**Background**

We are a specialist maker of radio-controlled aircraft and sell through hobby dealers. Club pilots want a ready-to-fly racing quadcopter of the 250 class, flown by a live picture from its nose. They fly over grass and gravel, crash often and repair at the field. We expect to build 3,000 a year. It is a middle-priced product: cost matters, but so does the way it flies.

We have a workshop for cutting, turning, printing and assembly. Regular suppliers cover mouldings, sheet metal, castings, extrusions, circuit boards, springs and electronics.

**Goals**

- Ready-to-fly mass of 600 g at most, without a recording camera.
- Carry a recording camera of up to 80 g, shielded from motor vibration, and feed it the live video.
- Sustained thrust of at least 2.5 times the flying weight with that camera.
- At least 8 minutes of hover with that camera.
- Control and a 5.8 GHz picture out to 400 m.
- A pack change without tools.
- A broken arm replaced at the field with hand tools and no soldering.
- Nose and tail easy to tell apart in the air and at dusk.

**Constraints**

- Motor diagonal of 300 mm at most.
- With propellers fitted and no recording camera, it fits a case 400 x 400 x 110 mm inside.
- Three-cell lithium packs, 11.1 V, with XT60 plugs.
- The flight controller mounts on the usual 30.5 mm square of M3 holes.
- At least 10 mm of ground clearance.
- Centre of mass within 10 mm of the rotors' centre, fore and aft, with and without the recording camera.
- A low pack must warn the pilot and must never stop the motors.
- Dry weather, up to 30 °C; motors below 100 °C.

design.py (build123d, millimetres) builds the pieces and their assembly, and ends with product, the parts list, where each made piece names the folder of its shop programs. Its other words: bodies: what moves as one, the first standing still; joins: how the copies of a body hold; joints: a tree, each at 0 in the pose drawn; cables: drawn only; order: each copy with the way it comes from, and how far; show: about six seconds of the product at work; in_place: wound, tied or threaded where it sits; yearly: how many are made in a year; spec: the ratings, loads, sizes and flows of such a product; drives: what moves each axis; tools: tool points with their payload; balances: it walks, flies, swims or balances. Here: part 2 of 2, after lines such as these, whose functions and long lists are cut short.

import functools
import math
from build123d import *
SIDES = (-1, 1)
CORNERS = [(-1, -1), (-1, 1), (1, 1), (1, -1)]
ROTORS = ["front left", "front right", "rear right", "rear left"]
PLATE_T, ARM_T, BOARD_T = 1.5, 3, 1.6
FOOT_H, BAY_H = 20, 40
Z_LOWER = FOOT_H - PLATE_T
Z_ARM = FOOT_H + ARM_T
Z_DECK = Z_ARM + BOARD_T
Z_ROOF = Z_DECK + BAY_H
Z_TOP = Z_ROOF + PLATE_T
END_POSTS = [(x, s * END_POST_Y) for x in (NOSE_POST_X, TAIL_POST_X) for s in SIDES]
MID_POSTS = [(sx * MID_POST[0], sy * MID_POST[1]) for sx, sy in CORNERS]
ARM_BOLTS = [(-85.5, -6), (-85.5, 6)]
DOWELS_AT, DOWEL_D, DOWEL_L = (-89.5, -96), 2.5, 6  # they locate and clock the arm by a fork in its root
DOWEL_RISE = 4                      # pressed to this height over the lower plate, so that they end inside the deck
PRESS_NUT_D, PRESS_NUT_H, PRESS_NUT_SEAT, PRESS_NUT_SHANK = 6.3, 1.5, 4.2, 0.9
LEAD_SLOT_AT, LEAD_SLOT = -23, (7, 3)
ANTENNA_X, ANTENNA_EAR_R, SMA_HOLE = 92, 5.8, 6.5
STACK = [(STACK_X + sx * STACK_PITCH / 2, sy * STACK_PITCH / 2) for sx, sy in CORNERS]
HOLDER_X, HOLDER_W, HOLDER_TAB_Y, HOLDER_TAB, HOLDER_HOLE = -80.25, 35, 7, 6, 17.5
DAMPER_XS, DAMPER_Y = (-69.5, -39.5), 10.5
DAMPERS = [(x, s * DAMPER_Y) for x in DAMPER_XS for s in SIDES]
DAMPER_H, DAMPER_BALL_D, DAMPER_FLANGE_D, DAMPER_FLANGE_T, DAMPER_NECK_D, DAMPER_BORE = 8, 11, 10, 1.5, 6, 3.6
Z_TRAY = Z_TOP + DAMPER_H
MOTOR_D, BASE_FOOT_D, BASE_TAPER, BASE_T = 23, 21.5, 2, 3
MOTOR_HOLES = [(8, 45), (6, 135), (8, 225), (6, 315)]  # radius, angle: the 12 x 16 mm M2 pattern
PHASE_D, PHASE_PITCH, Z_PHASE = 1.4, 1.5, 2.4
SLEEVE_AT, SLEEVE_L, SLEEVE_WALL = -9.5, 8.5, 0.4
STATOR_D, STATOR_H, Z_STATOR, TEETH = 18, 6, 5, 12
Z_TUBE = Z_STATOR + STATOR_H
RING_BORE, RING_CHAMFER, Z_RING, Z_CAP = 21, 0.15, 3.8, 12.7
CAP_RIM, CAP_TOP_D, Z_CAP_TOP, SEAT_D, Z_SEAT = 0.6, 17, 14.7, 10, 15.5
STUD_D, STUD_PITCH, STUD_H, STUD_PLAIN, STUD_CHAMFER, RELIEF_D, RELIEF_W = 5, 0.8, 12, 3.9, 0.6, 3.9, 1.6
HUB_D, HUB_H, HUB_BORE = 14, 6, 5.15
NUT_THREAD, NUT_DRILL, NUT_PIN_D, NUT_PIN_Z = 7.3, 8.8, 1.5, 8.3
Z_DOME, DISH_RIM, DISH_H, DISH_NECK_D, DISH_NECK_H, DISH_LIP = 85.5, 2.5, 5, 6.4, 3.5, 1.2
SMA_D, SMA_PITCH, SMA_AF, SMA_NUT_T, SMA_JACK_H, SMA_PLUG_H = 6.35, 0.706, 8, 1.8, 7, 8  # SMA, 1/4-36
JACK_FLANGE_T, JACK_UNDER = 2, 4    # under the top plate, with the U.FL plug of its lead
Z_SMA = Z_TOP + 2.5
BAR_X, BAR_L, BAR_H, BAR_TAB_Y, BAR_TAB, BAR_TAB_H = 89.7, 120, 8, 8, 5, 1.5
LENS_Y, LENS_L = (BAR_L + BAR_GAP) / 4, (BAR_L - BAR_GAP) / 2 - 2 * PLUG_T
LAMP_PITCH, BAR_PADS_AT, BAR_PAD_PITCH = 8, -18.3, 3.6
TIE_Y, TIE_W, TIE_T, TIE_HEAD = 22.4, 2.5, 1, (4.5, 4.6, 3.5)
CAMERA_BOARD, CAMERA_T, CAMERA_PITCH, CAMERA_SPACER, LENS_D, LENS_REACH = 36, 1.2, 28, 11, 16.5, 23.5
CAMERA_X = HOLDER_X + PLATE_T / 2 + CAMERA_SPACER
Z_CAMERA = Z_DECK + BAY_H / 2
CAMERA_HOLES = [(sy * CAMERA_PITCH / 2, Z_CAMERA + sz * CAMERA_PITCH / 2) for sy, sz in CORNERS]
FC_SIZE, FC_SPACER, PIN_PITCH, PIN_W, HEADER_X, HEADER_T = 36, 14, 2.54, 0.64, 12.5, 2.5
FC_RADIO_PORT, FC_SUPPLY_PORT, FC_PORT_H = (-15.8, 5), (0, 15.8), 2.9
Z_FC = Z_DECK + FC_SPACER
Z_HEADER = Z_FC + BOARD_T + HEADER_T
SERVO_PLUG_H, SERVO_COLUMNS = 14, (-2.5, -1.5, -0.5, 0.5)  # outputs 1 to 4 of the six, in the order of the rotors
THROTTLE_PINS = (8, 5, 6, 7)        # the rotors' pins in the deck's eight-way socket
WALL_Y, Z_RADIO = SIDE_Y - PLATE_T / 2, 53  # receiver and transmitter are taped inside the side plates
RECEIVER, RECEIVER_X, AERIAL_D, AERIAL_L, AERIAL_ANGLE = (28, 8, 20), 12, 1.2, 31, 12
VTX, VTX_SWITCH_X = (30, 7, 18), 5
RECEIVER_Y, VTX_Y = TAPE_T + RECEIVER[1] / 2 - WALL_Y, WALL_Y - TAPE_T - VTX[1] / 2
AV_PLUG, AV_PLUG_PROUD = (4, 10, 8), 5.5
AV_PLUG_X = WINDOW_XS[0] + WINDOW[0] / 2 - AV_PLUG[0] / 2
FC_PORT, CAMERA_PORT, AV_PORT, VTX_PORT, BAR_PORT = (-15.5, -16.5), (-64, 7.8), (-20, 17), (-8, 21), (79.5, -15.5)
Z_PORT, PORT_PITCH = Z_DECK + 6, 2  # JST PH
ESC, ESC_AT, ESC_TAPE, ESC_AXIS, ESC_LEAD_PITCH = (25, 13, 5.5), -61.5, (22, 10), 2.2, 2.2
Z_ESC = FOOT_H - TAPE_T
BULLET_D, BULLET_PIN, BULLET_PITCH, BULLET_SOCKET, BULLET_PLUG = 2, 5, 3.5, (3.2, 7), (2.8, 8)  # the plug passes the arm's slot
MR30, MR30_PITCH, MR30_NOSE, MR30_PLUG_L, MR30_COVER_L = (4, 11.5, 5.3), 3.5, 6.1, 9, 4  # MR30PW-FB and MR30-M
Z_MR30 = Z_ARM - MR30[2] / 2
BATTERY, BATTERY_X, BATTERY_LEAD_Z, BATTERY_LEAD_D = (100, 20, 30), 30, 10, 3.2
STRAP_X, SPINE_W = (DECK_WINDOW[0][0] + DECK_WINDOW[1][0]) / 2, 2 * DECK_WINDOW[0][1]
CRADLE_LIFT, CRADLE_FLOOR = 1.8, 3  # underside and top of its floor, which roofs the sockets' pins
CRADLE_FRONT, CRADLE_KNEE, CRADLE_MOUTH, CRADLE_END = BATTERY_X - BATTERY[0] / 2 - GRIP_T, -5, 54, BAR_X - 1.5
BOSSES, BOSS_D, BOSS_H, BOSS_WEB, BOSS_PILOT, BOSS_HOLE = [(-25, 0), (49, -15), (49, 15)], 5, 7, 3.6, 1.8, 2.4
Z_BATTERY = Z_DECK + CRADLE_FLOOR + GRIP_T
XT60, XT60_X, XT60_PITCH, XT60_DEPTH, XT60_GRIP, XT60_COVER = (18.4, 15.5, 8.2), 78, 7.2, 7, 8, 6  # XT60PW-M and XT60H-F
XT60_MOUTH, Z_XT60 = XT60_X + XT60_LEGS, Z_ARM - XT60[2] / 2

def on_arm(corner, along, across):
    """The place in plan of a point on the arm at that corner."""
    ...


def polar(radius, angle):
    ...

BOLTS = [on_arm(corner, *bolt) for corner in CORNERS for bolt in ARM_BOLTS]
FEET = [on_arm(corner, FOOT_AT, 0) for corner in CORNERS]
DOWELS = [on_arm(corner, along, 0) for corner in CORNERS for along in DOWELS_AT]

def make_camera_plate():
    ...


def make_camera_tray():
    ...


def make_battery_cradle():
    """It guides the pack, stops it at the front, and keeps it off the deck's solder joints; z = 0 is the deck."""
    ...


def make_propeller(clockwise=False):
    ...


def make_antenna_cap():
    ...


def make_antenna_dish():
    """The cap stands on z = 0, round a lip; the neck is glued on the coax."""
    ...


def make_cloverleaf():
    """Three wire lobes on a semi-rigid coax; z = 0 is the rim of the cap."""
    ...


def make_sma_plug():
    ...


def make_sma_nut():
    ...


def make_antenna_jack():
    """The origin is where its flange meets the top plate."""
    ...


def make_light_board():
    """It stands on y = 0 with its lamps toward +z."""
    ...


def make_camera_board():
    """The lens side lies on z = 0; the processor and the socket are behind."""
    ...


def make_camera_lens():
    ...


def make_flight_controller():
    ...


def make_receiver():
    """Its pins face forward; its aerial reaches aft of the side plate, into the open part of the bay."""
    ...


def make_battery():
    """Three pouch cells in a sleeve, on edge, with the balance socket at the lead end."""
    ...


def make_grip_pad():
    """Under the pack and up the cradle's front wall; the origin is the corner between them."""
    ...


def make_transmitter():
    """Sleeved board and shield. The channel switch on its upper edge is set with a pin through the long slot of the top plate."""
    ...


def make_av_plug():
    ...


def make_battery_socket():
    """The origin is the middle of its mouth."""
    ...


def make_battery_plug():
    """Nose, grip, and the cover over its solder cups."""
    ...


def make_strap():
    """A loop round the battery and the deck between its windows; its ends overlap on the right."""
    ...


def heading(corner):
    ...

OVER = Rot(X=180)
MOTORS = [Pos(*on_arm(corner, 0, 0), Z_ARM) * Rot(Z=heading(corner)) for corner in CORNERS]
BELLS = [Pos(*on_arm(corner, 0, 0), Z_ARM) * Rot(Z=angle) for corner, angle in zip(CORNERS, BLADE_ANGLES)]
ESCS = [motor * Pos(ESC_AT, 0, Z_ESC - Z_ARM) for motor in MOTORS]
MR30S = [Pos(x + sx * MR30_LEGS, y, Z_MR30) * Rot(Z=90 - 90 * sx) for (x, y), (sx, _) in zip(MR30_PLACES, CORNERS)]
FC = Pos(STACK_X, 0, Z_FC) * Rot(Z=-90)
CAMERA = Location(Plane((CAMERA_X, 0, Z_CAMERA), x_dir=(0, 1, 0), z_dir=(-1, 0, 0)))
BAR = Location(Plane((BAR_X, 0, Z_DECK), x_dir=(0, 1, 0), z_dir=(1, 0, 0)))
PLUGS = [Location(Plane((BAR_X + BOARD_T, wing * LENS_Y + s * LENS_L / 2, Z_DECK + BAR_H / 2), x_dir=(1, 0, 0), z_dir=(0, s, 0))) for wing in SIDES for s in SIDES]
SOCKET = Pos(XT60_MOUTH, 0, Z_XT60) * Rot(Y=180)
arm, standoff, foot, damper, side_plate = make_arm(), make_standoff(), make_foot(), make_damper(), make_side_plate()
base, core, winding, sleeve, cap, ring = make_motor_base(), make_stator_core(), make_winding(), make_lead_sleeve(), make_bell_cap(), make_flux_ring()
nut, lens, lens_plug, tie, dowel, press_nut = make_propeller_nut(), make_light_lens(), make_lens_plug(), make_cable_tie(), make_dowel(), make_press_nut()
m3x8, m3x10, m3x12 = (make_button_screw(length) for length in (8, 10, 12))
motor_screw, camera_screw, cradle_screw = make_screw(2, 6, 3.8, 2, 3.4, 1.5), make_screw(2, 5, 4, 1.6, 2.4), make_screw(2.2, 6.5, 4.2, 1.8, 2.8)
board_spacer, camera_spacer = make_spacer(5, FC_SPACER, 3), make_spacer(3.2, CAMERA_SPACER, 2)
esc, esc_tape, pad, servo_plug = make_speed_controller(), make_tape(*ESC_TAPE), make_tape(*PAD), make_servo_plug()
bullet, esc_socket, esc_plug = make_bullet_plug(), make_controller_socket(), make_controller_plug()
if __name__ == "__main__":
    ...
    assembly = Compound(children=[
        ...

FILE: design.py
        *[Pos(x, y, Z_TOP) * m3x8 for x, y in END_POSTS + MID_POSTS],  # Standoff screw
        *[Pos(x, y, Z_ARM) * OVER * m3x8 for x, y in END_POSTS],  # Standoff screw
        *[Pos(x, y, Z_DECK) * m3x8 for x, y in BOLTS],  # Arm bolt
        *[Pos(x, y, Z_LOWER) * OVER * m3x12 for x, y in MID_POSTS],  # Post bolt
        *[Pos(x, y, Z_LOWER) * OVER * press_nut for x, y in BOLTS],  # Press nut
        *[Pos(x, y, FOOT_H + DOWEL_RISE - DOWEL_L) * dowel for x, y in DOWELS],  # Dowel
        *[Pos(x, y, FOOT_H) * foot for x, y in FEET],  # Foot
        *[Pos(x, y, Z_ARM) * m3x10 for x, y in FEET],  # Foot screw
        *[Pos(x, y, Z_TOP + DAMPER_H / 2) * damper for x, y in DAMPERS],  # Damper
        Pos(Z=Z_TRAY) * make_camera_tray(),  # Camera tray-1
        *[place * base for place in MOTORS],  # Motor base
        *[place * Pos(*polar(*hole), -ARM_T) * OVER * motor_screw for place in MOTORS for hole in MOTOR_HOLES],  # Motor screw
        *[place * Pos(Z=Z_STATOR) * core for place in MOTORS],  # Stator core
        *[place * Pos(Z=Z_STATOR) * winding for place in MOTORS],  # Stator winding
        *[place * Pos(SLEEVE_AT, 0, Z_PHASE) * sleeve for place in MOTORS],  # Lead sleeve
        *[place * cap for place in BELLS[0::2]],  # Bell cap LH
        *[place * cap for place in BELLS[1::2]],  # Bell cap RH
        *[place * Pos(Z=Z_RING) * ring for place in BELLS],  # Flux ring
        BELLS[0] * Pos(Z=Z_SEAT) * make_propeller(True),  # Orange propeller CW-1
        BELLS[1] * Pos(Z=Z_SEAT) * make_propeller(False),  # Orange propeller CCW-1
        BELLS[2] * Pos(Z=Z_SEAT) * make_propeller(True),  # Black propeller CW-1
        BELLS[3] * Pos(Z=Z_SEAT) * make_propeller(False),  # Black propeller CCW-1
        *[place * Pos(Z=Z_SEAT + HUB_H) * nut for place in BELLS[0::2]],  # Propeller nut LH
        *[place * Pos(Z=Z_SEAT + HUB_H) * nut for place in BELLS[1::2]],  # Propeller nut RH
        CAMERA * Pos(Z=CAMERA_SPACER) * make_camera_plate(),  # Camera plate-1
        CAMERA * make_camera_board(),  # Camera board-1
        CAMERA * make_camera_lens(),  # Camera lens-1
        *[Pos(CAMERA_X, y, z) * Rot(Y=-90) * camera_spacer for y, z in CAMERA_HOLES],  # Camera spacer
        *[Pos(CAMERA_X + CAMERA_T, y, z) * Rot(Y=90) * camera_screw for y, z in CAMERA_HOLES],  # Camera screw
        *[Pos(HOLDER_X - PLATE_T / 2, y, z) * Rot(Y=-90) * camera_screw for y, z in CAMERA_HOLES],  # Camera screw
        *[Pos(x, y, Z_DECK) * board_spacer for x, y in STACK],  # Board spacer
        *[Pos(x, y, Z_ARM) * OVER * m3x8 for x, y in STACK],  # Board screw
        *[Pos(x, y, Z_FC + BOARD_T) * m3x8 for x, y in STACK],  # Board screw
        FC * make_flight_controller(),  # Flight controller-1
        *[FC * Pos(HEADER_X, column * PIN_PITCH, Z_HEADER - Z_FC) * servo_plug for column in SERVO_COLUMNS],  # Servo plug
        *[place * esc for place in ESCS],  # Speed controller
        *[place * esc_tape for place in ESCS],  # Tape strip
        *[place * Pos(ESC[0] / 2 + BULLET_SOCKET[1], k * BULLET_PITCH, -ESC_AXIS) * Rot(Y=90) * bullet for place in ESCS for k in (-1, 0, 1)],  # Bullet plug
        *[place * esc_socket for place in MR30S],  # Controller socket
        *[place * esc_plug for place in MR30S],  # Controller plug
        *[Pos(x, s * WALL_Y, Z_RADIO) * Rot(X=90 * s) * pad for x, s in zip((RECEIVER_X, 0), SIDES)],  # Tape pad
        Pos(RECEIVER_X, RECEIVER_Y, Z_RADIO) * make_receiver(),  # Receiver-1
        Pos(0, VTX_Y, Z_RADIO) * make_transmitter(),  # Video transmitter-1
        Pos(ANTENNA_X, 0, Z_ROOF) * make_antenna_jack(),  # Antenna jack-1
        Pos(ANTENNA_X, 0, Z_TOP) * make_sma_nut(),  # SMA nut-1
        Pos(ANTENNA_X, 0, Z_SMA) * make_sma_plug(),  # SMA plug-1
        Pos(ANTENNA_X, 0, Z_DOME) * make_cloverleaf(),  # Cloverleaf-1
        Pos(ANTENNA_X, 0, Z_DOME) * make_antenna_dish(),  # Antenna dish-1
        Pos(ANTENNA_X, 0, Z_DOME) * make_antenna_cap(),  # Antenna cap-1
        Pos(AV_PLUG_X, 0, Z_TOP + AV_PLUG_PROUD) * make_av_plug(),  # AV plug-1
        BAR * make_light_board(),  # Light board-1
        *[BAR * Pos(s * LENS_Y, BAR_H / 2, BOARD_T) * lens for s in SIDES],  # Light lens
        *[Pos(BAR_X, s * TIE_Y, Z_ARM) * tie for s in SIDES],  # Cable tie
        PLUGS[0] * lens_plug,  # Red lens plug-1
        *[place * lens_plug for place in PLUGS[1:]],  # White lens plug
        SOCKET * make_battery_socket(),  # Battery socket-1
        SOCKET * make_battery_plug(),  # Battery plug-1
        Pos(Z=Z_DECK) * make_battery_cradle(),  # Battery cradle-1
        *[Pos(x, y, Z_ARM) * OVER * cradle_screw for x, y in BOSSES],  # Cradle screw
        Pos(CRADLE_FRONT, 0, Z_DECK + CRADLE_FLOOR) * make_grip_pad(),  # Grip pad-1
        Pos(BATTERY_X, 0, Z_BATTERY) * make_battery(),  # Battery-1
        Pos(STRAP_X, 0, Z_ARM) * make_strap(),  # Battery strap-1
    ])


# ---------------------------------------------------------------- product

def copies(name, first, last):
    return [f"{name}-{k}" for k in range(first, last + 1)]


def of_rotor(name, n, each):
    """The copies of a piece that belong to rotor n, counted from 1."""
    return copies(name, (n - 1) * each + 1, n * each)


def put(names, way, travel):
    return {"put": [names] if isinstance(names, str) else names, "from": list(way), "travel": travel}


def thread(male, d, pitch, z0, z1):
    return {"male": male, "d": d, "pitch": pitch, "from": [0, 0, z0], "to": [0, 0, z1]}


def cable(d, colour, *through):
    return {"d": d, "finish": f"{colour} rubber", "through": [["frame", list(point), list(way)] for point, way in through]}


ABOVE, BELOW, AHEAD, ASTERN = (0, 0, 1), (0, 0, -1), (-1, 0, 0), (1, 0, 0)
CAPS = ["Bell cap LH-1", "Bell cap RH-1", "Bell cap LH-2", "Bell cap RH-2"]
NUTS = ["Propeller nut LH-1", "Propeller nut RH-1", "Propeller nut LH-2", "Propeller nut RH-2"]
PROPELLERS = ["Orange propeller CW-1", "Orange propeller CCW-1", "Black propeller CW-1", "Black propeller CCW-1"]
LENS_PLUGS = ["Red lens plug-1", *copies("White lens plug", 1, 3)]
NUMBERS = (1, 2, 3, 4)


def motor_copies(n):
    return [f"Motor base-{n}", f"Stator core-{n}", f"Stator winding-{n}", f"Lead sleeve-{n}", CAPS[n - 1], f"Flux ring-{n}"]


def arm_group(n, corner):
    """Arm, motor, foot and speed controller: one spare, with one plug."""
    return {"group": f"arm {n}", "steps": [
        {"put": [f"Arm-{n}"]}, put(motor_copies(n), ABOVE, 10), put(of_rotor("Motor screw", n, 4), BELOW, 10), put(f"Foot-{n}", BELOW, 10), put(f"Foot screw-{n}", ABOVE, 32),
        put(f"Tape strip-{n}", BELOW, 20), put(f"Speed controller-{n}", BELOW, 20),
        {"put": of_rotor("Bullet plug", n, 3), "path": [[*polar(BULLET_PIN + 1, heading(corner)), 0], [0, 0, -20]]}]}


def side_group(n, unit):
    inward = (0, -SIDES[n - 1], 0)
    return {"group": f"side {n}", "steps": [{"put": [f"Side plate-{n}"]}, put(f"Tape pad-{n}", inward, 5), put(unit, inward, 5)]}


def placed(place, point, way):
    """A cable's point and direction, given in the coordinates of a placed piece."""
    return (place * Pos(point)).position, (place * Pos(way)).position - place.position


def phase_lead(motor, k):
    """From the winding through the sleeve, down the arm's slot, and to its bullet plug under the arm."""
    lane, low = k * PHASE_PITCH, Z_ESC - ESC_AXIS - Z_ARM
    plug = ESC_AT + ESC[0] / 2 + BULLET_SOCKET[1] + BULLET_PLUG[1]
    return cable(PHASE_D, "black", *[placed(motor, *step) for step in (
        ((-6, lane, Z_PHASE + 0.6), (-1, 0, -0.3)), ((SLEEVE_AT, lane, Z_PHASE), AHEAD), ((SLEEVE_AT - SLEEVE_L - 0.5, lane, Z_PHASE), AHEAD),
        ((LEAD_SLOT_AT, lane, (Z_PHASE + low) / 2), BELOW), ((LEAD_SLOT_AT - 4.5, lane + 0.4 * k, low), (-1, 0.25 * k, 0)), ((plug, k * BULLET_PITCH, low), AHEAD))])


def controller_lead(corner, socket, esc, k, d, colour):
    """From the MR30 plug down through the lower plate's window, under the press nuts, and out to the speed controller."""
    sx, sy = corner
    back, bend, low = MR30_PLUG_L + MR30_COVER_L, 6.5 + (1 - k * sx * sy) * ESC_LEAD_PITCH, Z_LOWER - 4
    start, out = placed(socket, (back, k * MR30_PITCH, 0), ASTERN)
    turn = Vector(start.X + sx * bend, start.Y + sy * 0.8 * bend, Z_MR30 - 4.2)
    nuts, along = placed(esc, (ARM_BOLTS[0][0] - ESC_AT - 1, k * ESC_LEAD_PITCH, low - Z_ESC), ASTERN)
    return cable(d, colour, (start, out), (turn, (0, sy, -0.5)), (nuts, along + (nuts - turn).normalized()), placed(esc, (-ESC[0] / 2, k * ESC_LEAD_PITCH, -ESC_AXIS), ASTERN))


def servo_lead(n, column):
    """From the flight controller's header under the top plate to the deck, whose tracks lead on to the MR30 sockets."""
    start, _ = placed(FC, (HEADER_X, column * PIN_PITCH, Z_HEADER + SERVO_PLUG_H - Z_FC), ABOVE)
    x, y, z = FC_PORT[0] + (THROTTLE_PINS[n - 1] - 4.5) * PORT_PITCH, start.Y - 1.5 * (4 - n), Z_ROOF - 3
    return cable(1.3, "orange", (start, ABOVE), ((start.X + 5 + 0.6 * (start.Y - y), y, z), (1, 0.06 * (y - start.Y), 0)), ((x - 6, y, z), ASTERN), ((x, y, z - 6), BELOW), ((x, FC_PORT[1], Z_RADIO - 11), BELOW), ((x, FC_PORT[1], Z_PORT), BELOW))


def battery_lead(s, colour):
    """Out between the tail posts and down to the plug in one short bow, which stays under the propellers' tips."""
    y, high, back = s * XT60_PITCH / 2, Z_BATTERY + BATTERY_LEAD_Z, XT60_MOUTH + XT60_GRIP + XT60_COVER
    bend = (high - Z_XT60) / 2
    return cable(BATTERY_LEAD_D, colour, ((BATTERY_X + BATTERY[0] / 2, y, high), ASTERN), ((back, y, high), ASTERN), ((back + bend, y, high - bend), BELOW), ((back, y, Z_XT60), AHEAD))


def bar_lead(s, colour):
    """From the back of the light board, outside the tail post, to its plug on the deck."""
    pad, bend = Vector(BAR_X, BAR_PADS_AT, Z_DECK + (BAR_H + s * BAR_PAD_PITCH) / 2), 3.4
    rise, plug = pad + (-bend, 0, bend), Vector(BAR_PORT[0], BAR_PORT[1] + s * PORT_PITCH / 2, Z_PORT)
    crest = Vector((rise.X + plug.X) / 2, (rise.Y + plug.Y) / 2, rise.Z + bend)
    return cable(1, colour, (pad, AHEAD), (rise, ABOVE), (crest, (plug.X - rise.X, plug.Y - rise.Y, 0)), (plug, BELOW))


LAMINATE = {"material": "phenolic laminate", "finish": "#2b2b2e plastic"}
BLACK_ALLOY = {"material": "aluminium 6061-T6", "finish": "#1c1c1f anodised"}
RED_ALLOY = {"material": "aluminium 6061-T6", "finish": "#c41e2e anodised"}
STUD_THREAD = [thread(True, STUD_D, STUD_PITCH, Z_SEAT + STUD_H, Z_SEAT + STUD_PLAIN + RELIEF_W)]
NUT_THREADS = [thread(False, STUD_D, STUD_PITCH, 0, NUT_THREAD)]
BASE_THREADS = [{**thread(False, 2, 0.4, 0, BASE_T), "from": [*polar(*hole), 0], "to": [*polar(*hole), BASE_T]} for hole in MOTOR_HOLES]
# The motors weigh 18 g each, and are sold balanced, in pairs with a left-hand and a right-hand stud
MOTOR = "brushless outrunner motor 1806, 2280 rpm/V, 11.1 V 12 A, M5 stud"
FLIGHT_CAMERA = "FPV board camera 36 x 36 with M12 lens, 12 V 1 W"

product = {
    "name": "250-class FPV racing quadcopter",
    "yearly": 3000,
    "pieces": {
        "Main deck": {"folder": "main_deck", "material": "FR4", "finish": "black plastic"},
        "Lower plate": {"folder": "lower_plate", **LAMINATE},
        "Top plate": {"folder": "top_plate", **LAMINATE},
        "Arm": {"folder": "arm", **LAMINATE, "material": "carbon fibre epoxy laminate"},
        "Side plate": {"folder": "side_plate", **LAMINATE},
        "Camera plate": {"folder": "camera_plate", **LAMINATE},
        "Camera tray": {"folder": "camera_tray", **LAMINATE},
        "Standoff": {"folder": "standoff", **RED_ALLOY},
        "Foot": {"folder": "foot", "material": "PA6", "finish": "black plastic"},
        "Battery cradle": {"folder": "battery_cradle", "material": "PA6", "finish": "black plastic"},
        "Orange propeller CW": {"folder": "propeller_cw", "material": "PA6-GF30", "finish": "#ff9410 plastic"},
        "Orange propeller CCW": {"folder": "propeller_ccw", "material": "PA6-GF30", "finish": "#ff9410 plastic"},
        "Black propeller CW": {"folder": "propeller_cw", "material": "PA6-GF30", "finish": "#24252b plastic"},
        "Black propeller CCW": {"folder": "propeller_ccw", "material": "PA6-GF30", "finish": "#24252b plastic"},
        "Antenna cap": {"folder": "antenna_cap", "material": "ABS", "finish": "white plastic"},
        "Antenna dish": {"folder": "antenna_dish", "material": "ABS", "finish": "#f26a21 plastic"},
        "Light board": {"folder": "light_board", "material": "FR4", "finish": "black plastic"},
        "Light lens": {"folder": "light_lens", "material": "PC", "finish": "#e6e8ea plastic"},
        "Red lens plug": {"folder": "lens_plug", "material": "ABS", "finish": "#d8283c plastic"},
        "White lens plug": {"folder": "lens_plug", "material": "ABS", "finish": "white plastic"},
        # Screws in metal threads and the SMA nut go in with medium threadlocker; nylon grips the others
        "Standoff screw": {"bought": "ISO7380 M3x8", "finish": "stainless steel"},
        "Arm bolt": {"bought": "ISO7380 M3x8", "finish": "stainless steel"},
        "Post bolt": {"bought": "ISO7380 M3x12", "finish": "stainless steel"},
        "Foot screw": {"bought": "ISO7380 M3x10", "finish": "stainless steel"},
        "Board screw": {"bought": "ISO7380 M3x8", "finish": "stainless steel"},
        "Motor screw": {"bought": "ISO4762 M2x6", "finish": "stainless steel"},
        "Camera screw": {"bought": "ISO7045 M2x5", "finish": "stainless steel"},
        "Cradle screw": {"bought": "TAPPING 2.2x6.5", "finish": "stainless steel"},
        "Press nut": {"bought": "knurled press nut M3 for 1.5 mm laminate", "material": "stainless steel 303", "finish": "stainless steel", "threads": [thread(False, 3, 0.5, PRESS_NUT_H, -PRESS_NUT_SHANK)]},
        "Dowel": {"bought": "ISO2338 2.5x6", "finish": "stainless steel"},
        "Damper": {"bought": "hollow silicone damping ball 11 x 8, 30 Shore A, for 6 mm holes", "material": "silicone", "finish": "#4cc4ec rubber"},
        "Cable tie": {"bought": "cable tie 2.5 x 100, 80 N", "material": "PA6", "finish": "black plastic"},
        "Motor base": {"bought": MOTOR, **BLACK_ALLOY, "grams": 2.7, "threads": BASE_THREADS},
        "Stator core": {"bought": MOTOR, "material": "electrical steel M270-35A", "finish": "#3f7a3a paint", "grams": 4.2},
        "Stator winding": {"bought": MOTOR, "material": "copper", "finish": "copper", "grams": 2.6},
        "Lead sleeve": {"bought": MOTOR, "material": "PVC", "finish": "black plastic", "grams": 0.1},
        "Bell cap LH": {"bought": MOTOR, **BLACK_ALLOY, "grams": 2.6, "threads": STUD_THREAD},
        "Bell cap RH": {"bought": MOTOR, **BLACK_ALLOY, "grams": 2.6, "threads": STUD_THREAD},
        "Flux ring": {"bought": MOTOR, "material": "free-cutting steel 11SMnPb30", "finish": "black paint", "grams": 5.8},
        "Propeller nut LH": {"bought": "domed propeller nut M5, left hand", **RED_ALLOY, "threads": NUT_THREADS},
        "Propeller nut RH": {"bought": "domed propeller nut M5, right hand", **BLACK_ALLOY, "threads": NUT_THREADS},
        "Camera board": {"bought": FLIGHT_CAMERA, "material": "FR4", "finish": "#1f7a4a plastic", "grams": 6},
        "Camera lens": {"bought": FLIGHT_CAMERA, "material": "ABS", "finish": "black plastic", "grams": 6},
        "Camera spacer": {"bought": "brass hex spacer M2 x 11, tapped through", "material": "brass C360", "finish": "brass", "threads": [thread(False, 2, 0.4, 0, CAMERA_SPACER)]},
        "Board spacer": {"bought": "nylon hex spacer M3 x 14, tapped through", "material": "PA6", "finish": "black plastic", "threads": [thread(False, 3, 0.5, 0, FC_SPACER)]},
        "Flight controller": {"bought": "flight controller board 36 x 36, 32-bit, gyro and accelerometer, battery monitor, USB, 5 V 0.4 W", "material": "FR4", "finish": "#1c3f2a plastic", "grams": 7},
        "Servo plug": {"bought": "servo plug, 3 ways, 2.54 mm", "material": "PA6", "finish": "black plastic", "grams": 0.4},
        "Speed controller": {"bought": "multirotor brushless speed controller 11.1 V 12 A, 15 A for 10 s, sleeved", "material": "FR4", "finish": "#202024 plastic", "grams": 9},
        "Bullet plug": {"bought": "bullet plug 2 mm 20 A, sleeved", "material": "brass C360", "finish": "black plastic", "grams": 0.2},
        "Controller socket": {"bought": "MR30PW-FB board connector, 3 ways, 15 A", "material": "PA6", "finish": "#f2c21a plastic", "grams": 1.6},
        "Controller plug": {"bought": "MR30-M connector, 3 ways, 15 A", "material": "PA6", "finish": "#f2c21a plastic", "grams": 1.3},
        "Receiver": {"bought": "radio receiver 2.4 GHz, 6 channels, with telemetry, 5 V 0.2 W", "material": "ABS", "finish": "black plastic", "grams": 7},
        "Video transmitter": {"bought": "video transmitter 5.8 GHz 200 mW, 32 channels, U.FL socket, 12 V 2 W", "material": "FR4", "finish": "#202024 plastic", "grams": 8},
        "Antenna jack": {"bought": "SMA bulkhead jack with U.FL lead", "material": "brass C360", "finish": "gold", "threads": [thread(True, SMA_D, SMA_PITCH, PLATE_T + SMA_JACK_H, 0)]},
        "SMA nut": {"bought": "SMA panel nut 1/4-36", "material": "brass C360", "finish": "gold", "threads": [thread(False, SMA_D, SMA_PITCH, 0, SMA_NUT_T)]},
        "SMA plug": {"bought": "SMA crimp plug 50 ohm for RG402", "material": "brass C360", "finish": "gold", "threads": [thread(False, SMA_D, SMA_PITCH, 0, Z_TOP + SMA_JACK_H - Z_SMA)]},
        "Cloverleaf": {"bought": "cloverleaf aerial 5.8 GHz, three lobes on RG402 coax", "material": "copper", "finish": "copper", "grams": 1.8},
        "AV plug": {"bought": "JST XH plug, 3 ways", "material": "PA6", "finish": "#eadfc8 plastic", "grams": 0.3},
        "Tape strip": {"bought": "double-sided foam tape 22 x 10 x 1", "material": "foam", "finish": "black foam"},
        "Tape pad": {"bought": "double-sided foam tape 24 x 16 x 1", "material": "foam", "finish": "black foam"},
        "Battery socket": {"bought": "XT60PW-M board connector 60 A", "material": "PA6", "finish": "#f2c21a plastic", "grams": 4},
        "Battery plug": {"bought": "XT60H-F connector 60 A", "material": "PA6", "finish": "#f2c21a plastic", "grams": 4},
        "Battery": {"bought": "lithium polymer battery 3S 11.1 V 1500 mAh 40C", "material": "PP", "finish": "#26262a plastic", "grams": 122},
        "Grip pad": {"bought": "self-adhesive anti-slip rubber strip 18 x 1", "material": "rubber", "finish": "black rubber"},
        "Battery strap": {"bought": "hook-and-loop strap 16 x 150", "material": "fabric", "finish": "black fabric", "grams": 2},
    },
    "bodies": {"frame": ["Main deck-1"], **{f"{name} rotor": [CAPS[n - 1], f"Flux ring-{n}", PROPELLERS[n - 1], NUTS[n - 1]] for n, name in zip(NUMBERS, ROTORS)}},
    "joins": [
        *[[part, "Lower plate-1", "press"] for part in copies("Press nut", 1, 8) + copies("Dowel", 1, 8)],
        *[[f"Damper-{n}", plate, "snap"] for n in NUMBERS for plate in ("Top plate-1", "Camera tray-1")],
        *[[f"Tape strip-{n}", f"{other}-{n}", "glue"] for n in NUMBERS for other in ("Speed controller", "Arm")],
        ["Tape pad-1", "Side plate-1", "glue"], ["Tape pad-1", "Receiver-1", "glue"], ["Tape pad-2", "Side plate-2", "glue"], ["Tape pad-2", "Video transmitter-1", "glue"],
        ["Camera lens-1", "Camera board-1", "glue"],  # the camera is sold with its lens holder screwed on
        ["Cloverleaf-1", "SMA plug-1", "crimp"], ["Antenna dish-1", "Cloverleaf-1", "glue"], ["Antenna cap-1", "Antenna dish-1", "glue"],
        *[[tie, board, "tie"] for tie in copies("Cable tie", 1, 2) for board in ("Light board-1", "Main deck-1")],
        *[[lens, "Light board-1", "glue"] for lens in copies("Light lens", 1, 2)],
        *[[plug, f"Light lens-{k // 2 + 1}", "glue"] for k, plug in enumerate(LENS_PLUGS)],
        *[[socket, "Main deck-1", "solder"] for socket in ["Battery socket-1", *copies("Controller socket", 1, 4)]],
        # Sprung contacts grip these plugs, which are pulled by hand
        *[[f"Servo plug-{n}", "Flight controller-1", "press"] for n in NUMBERS],
        *[[plug, f"Speed controller-{n}", "press"] for n in NUMBERS for plug in of_rotor("Bullet plug", n, 3)],
        *[[f"Controller plug-{n}", f"Controller socket-{n}", "press"] for n in NUMBERS],
        ["Battery plug-1", "Battery socket-1", "press"],
        ["Grip pad-1", "Battery cradle-1", "glue"],
        ["Battery strap-1", "Battery-1", "tie"], ["Battery strap-1", "Main deck-1", "tie"],  # closed by its hooks and loops
    ],
    "joints": [{"name": name, "type": "hinge", "on": "frame", "moves": f"{name} rotor", "at": [*on_arm(corner, 0, 0), Z_ARM + Z_TUBE / 2], "axis": [0, 0, 1]} for name, corner in zip(ROTORS, CORNERS)],
    # 2280 rpm/V is 4.2 mN m/A: 7 A rated, 12 A peak. The propeller takes the peak at 15,500 rpm and gives 4.5 N; the craft hovers at 8,200 rpm and 3.6 A.
    # For the first seconds of a fresh pack it gives 5 N at 13.3 A.
    # The propeller's wash cools each motor through the cap's windows, by about 0.2 W/K in hover and 0.4 at full throttle: it loses 3.5 and 27 W, and stays under 100 C.
    "drives": [{"joint": name, "by": [f"Stator core-{n}", f"Flux ring-{n}"], "rated": 0.029, "peak": 0.05, "speed": 93000, "brake": False} for n, name in zip(NUMBERS, ROTORS)],
    "tools": [{"on": "Camera tray-1", "at": [sum(DAMPER_XS) / 2, 0, Z_TRAY + PLATE_T], "payload_kg": 0.08}],
    "balances": True,
    # Rails:
    #   battery, 11.1 V, 54 A peak: pack (60 A) > XT60 > 60 A fuse > the deck's planes > four MR30 sockets (15 A) > 18 AWG leads > speed controllers (12 A, 15 A for 10 s)
    #   5 V, 0.15 A: the deck's short-proof regulator > buzzer, and flight controller > receiver
    #   video, 11.1 V filtered, 0.3 A: 1 A fuse > choke > camera, video transmitter, and the AV plug, which hangs on its lead ready for a recorder
    #   lights, 11.1 V, 0.1 A: nose lamps on the deck; 0.5 A fuse > plug > light bar
    # Neither pack nor speed controllers cut off at low voltage, which would drop the craft. The flight controller reads the pack through a divider on the deck;
    # under 10.5 V for 2 s it sounds the buzzer and warns the pilot's handset by the receiver's telemetry. The pack is charged off the craft, on a balancing charger.
    # Each motor has three leads with bullet plugs to its speed controller, which senses the rotor by back-EMF and lies in the propeller's wash.
    # The throttle signal runs from the flight controller by a servo lead, a track in the deck, and the middle pole of the MR30:
    # output 1 to the front left rotor, 2 to the front right, 3 to the rear right, 4 to the rear left.
    # Gyro and accelerometer sit on the flight controller. The video signal runs from the camera along a track in the deck to the transmitter, and by coax to the antenna's jack.
    # There is no brake, encoder or stop button: the pilot disarms by radio, and the XT60 at the tail isolates the pack.
    # The flight controller keeps the motors off after plugging in until the pilot arms them by a switch at zero throttle, and stops them after 1 s without the radio link.
    "cables": [
        *[phase_lead(motor, k) for motor in MOTORS for k in (-1, 0, 1)],
        *[controller_lead(*places, *wire) for places in zip(CORNERS, MR30S, ESCS) for wire in ((1, 2, "red"), (0, 1.3, "orange"), (-1, 2, "black"))],
        *[servo_lead(n, column) for n, column in zip(NUMBERS, SERVO_COLUMNS)],
        battery_lead(1, "red"), battery_lead(-1, "black"), bar_lead(1, "red"), bar_lead(-1, "black"),
        cable(1.3, "red", ((FC_PORT[0] - 2 * PORT_PITCH, FC_PORT[1], Z_PORT), ABOVE), ((-21, -15, Z_FC + 4), (-0.3, 0.1, 1)), ((-26.5, -7, Z_FC + 13), (-0.3, 1, 0)),
              placed(FC, (*FC_SUPPLY_PORT, BOARD_T + FC_PORT_H), BELOW)),
        cable(1.3, "orange", ((RECEIVER_X - RECEIVER[0] / 2, RECEIVER_Y, Z_RADIO), AHEAD), ((-26, RECEIVER_Y, Z_RADIO), AHEAD), ((-33, -14, Z_RADIO), (0, 1, 0)), ((-36, 8, Z_RADIO - 1), (-0.3, 1, -0.2)),
              placed(FC, (*FC_RADIO_PORT, BOARD_T + FC_PORT_H), BELOW)),
        cable(1.3, "yellow", ((CAMERA_X + CAMERA_T + 2.5, 4, Z_CAMERA + 12), (0, 1, 0)), ((CAMERA_PORT[0], 9, Z_CAMERA + 7), BELOW), ((*CAMERA_PORT, Z_PORT), BELOW)),
        cable(1.3, "red", ((*AV_PORT, Z_PORT), ABOVE), ((-22.5, 15.5, Z_FC + 7), (-0.2, -0.2, 1)), ((-24, 7, Z_RADIO + 2), (0, -1, 0.6)), ((AV_PLUG_X, 0, Z_TOP + AV_PLUG_PROUD - AV_PLUG[2]), ABOVE)),
        cable(1.3, "orange", ((*VTX_PORT, Z_PORT), ABOVE), ((-VTX[0] / 2, VTX_Y, Z_PORT + 7), AHEAD), ((-22.5, VTX_Y, Z_RADIO - 7.5), ABOVE), ((-VTX[0] / 2, VTX_Y, Z_RADIO), ASTERN)),
        cable(1.1, "black", ((VTX[0] / 2, VTX_Y, Z_RADIO + 5), ASTERN), ((36, 15.5, Z_ROOF - 1), ASTERN), ((74, 15, Z_ROOF - 1), ASTERN), ((ANTENNA_X - 1, 1, Z_ROOF - JACK_UNDER + 1), (1, -1, 0))),
    ],

    "order": [
        *[arm_group(n, corner) for n, corner in zip(NUMBERS, CORNERS)],
        side_group(1, "Receiver-1"), side_group(2, "Video transmitter-1"),
        {"group": "light bar", "steps": [{"put": ["Light board-1"]}, put(copies("Light lens", 1, 2), ASTERN, 6), put(LENS_PLUGS[0::2], (0, -1, 0), 8), put(LENS_PLUGS[1::2], (0, 1, 0), 8)]},
        {"group": "camera", "steps": [{"put": ["Camera board-1", "Camera lens-1"]}, put(copies("Camera spacer", 1, 4), AHEAD, 25), put(copies("Camera screw", 1, 4), ASTERN, 10),
                                      put("Camera plate-1", AHEAD, 16), put(copies("Camera screw", 5, 8), AHEAD, 16)]},
        {"group": "roof", "steps": [{"put": ["Top plate-1"]}, put(copies("Damper", 1, 4), ABOVE, 8), put("Antenna jack-1", BELOW, 12), put("SMA nut-1", ABOVE, 14)]},
        {"group": "antenna", "steps": [{"put": ["Cloverleaf-1"]}, put("Antenna dish-1", BELOW, 20), put("SMA plug-1", BELOW, 8), put("Antenna cap-1", ABOVE, 12)]},
        {"group": "deck", "steps": [
            {"put": ["Main deck-1"]}, put(["Battery socket-1", *copies("Controller socket", 1, 4)], BELOW, 8),
            put("Battery cradle-1", ABOVE, 12), put(copies("Cradle screw", 1, 3), BELOW, 12), put("Grip pad-1", ABOVE, 25),
            put("@light bar", ABOVE, 12), {"put": copies("Cable tie", 1, 2), "in_place": "threaded"},
            put(copies("Board spacer", 1, 4), ABOVE, 25), put(copies("Board screw", 1, 4), BELOW, 12),
            put(copies("Standoff", 1, 4), ABOVE, 25), put(copies("Standoff screw", 9, 12), BELOW, 12)]},
        # The frame is stacked on the lower plate's dowels, and bolted from above
        {"put": ["Lower plate-1"]}, put(copies("Press nut", 1, 8), BELOW, 5), put(copies("Dowel", 1, 8), ABOVE, 8),
        *[put(f"@arm {n}", ABOVE, 25) for n in NUMBERS],
        put("@deck", ABOVE, 40), put(copies("Arm bolt", 1, 8), ABOVE, 50),
        put(copies("Standoff", 5, 8), ABOVE, 42), put(copies("Post bolt", 1, 4), BELOW, 32),
        *[{"put": [f"Controller plug-{n}"], "path": [[sx * (MR30_NOSE + 0.4), 0, 0], [0, 0, -25]]} for n, (sx, _) in zip(NUMBERS, CORNERS)],
        put("@camera", ABOVE, 44),
        put("Flight controller-1", ABOVE, 35), put(copies("Board screw", 5, 8), ABOVE, 36),
        *[put(f"Servo plug-{n}", ABOVE, 30) for n in NUMBERS],
        put("@side 1", ABOVE, 44), put("@side 2", ABOVE, 44),
        put("@roof", ABOVE, 36), put(copies("Standoff screw", 1, 8), ABOVE, 40), put("AV plug-1", ABOVE, 35),
        put("Camera tray-1", ABOVE, 25),
        put("@antenna", ABOVE, 25),
        put(PROPELLERS, ABOVE, 60), put(NUTS, ABOVE, 55),
        # As at every change of the pack: in at the tail, strap tight, plug home
        put("Battery-1", ASTERN, 120),
        {"put": ["Battery strap-1"], "in_place": "threaded"},
        put("Battery plug-1", ASTERN, 35),
    ],
    "show": [{"light": True, "seconds": 0.5}] + [
        {"move": {name: -sx * sy * 360 * turn for name, (sx, sy), turn in zip(ROTORS, CORNERS, turns)}, "seconds": 1.4, "steady": True}
        for turns in ((1.2, 1.2, 1.2, 1.2), (3.9, 3.1, 3.1, 3.9), (6.8, 5.2, 6, 6), (10.4, 8.8, 9.6, 9.6))],
    "spec": {"grams": 490, "volts": 11.1, "size": [None, None, 97], "mates": [["Main deck-1", "holes 30.5"]],
             # full thrust of each rotor on a fresh pack
             "loads": [{"on": f"Motor base-{n}", "newtons": 5, "way": [0, 0, 1]} for n in NUMBERS]},
}
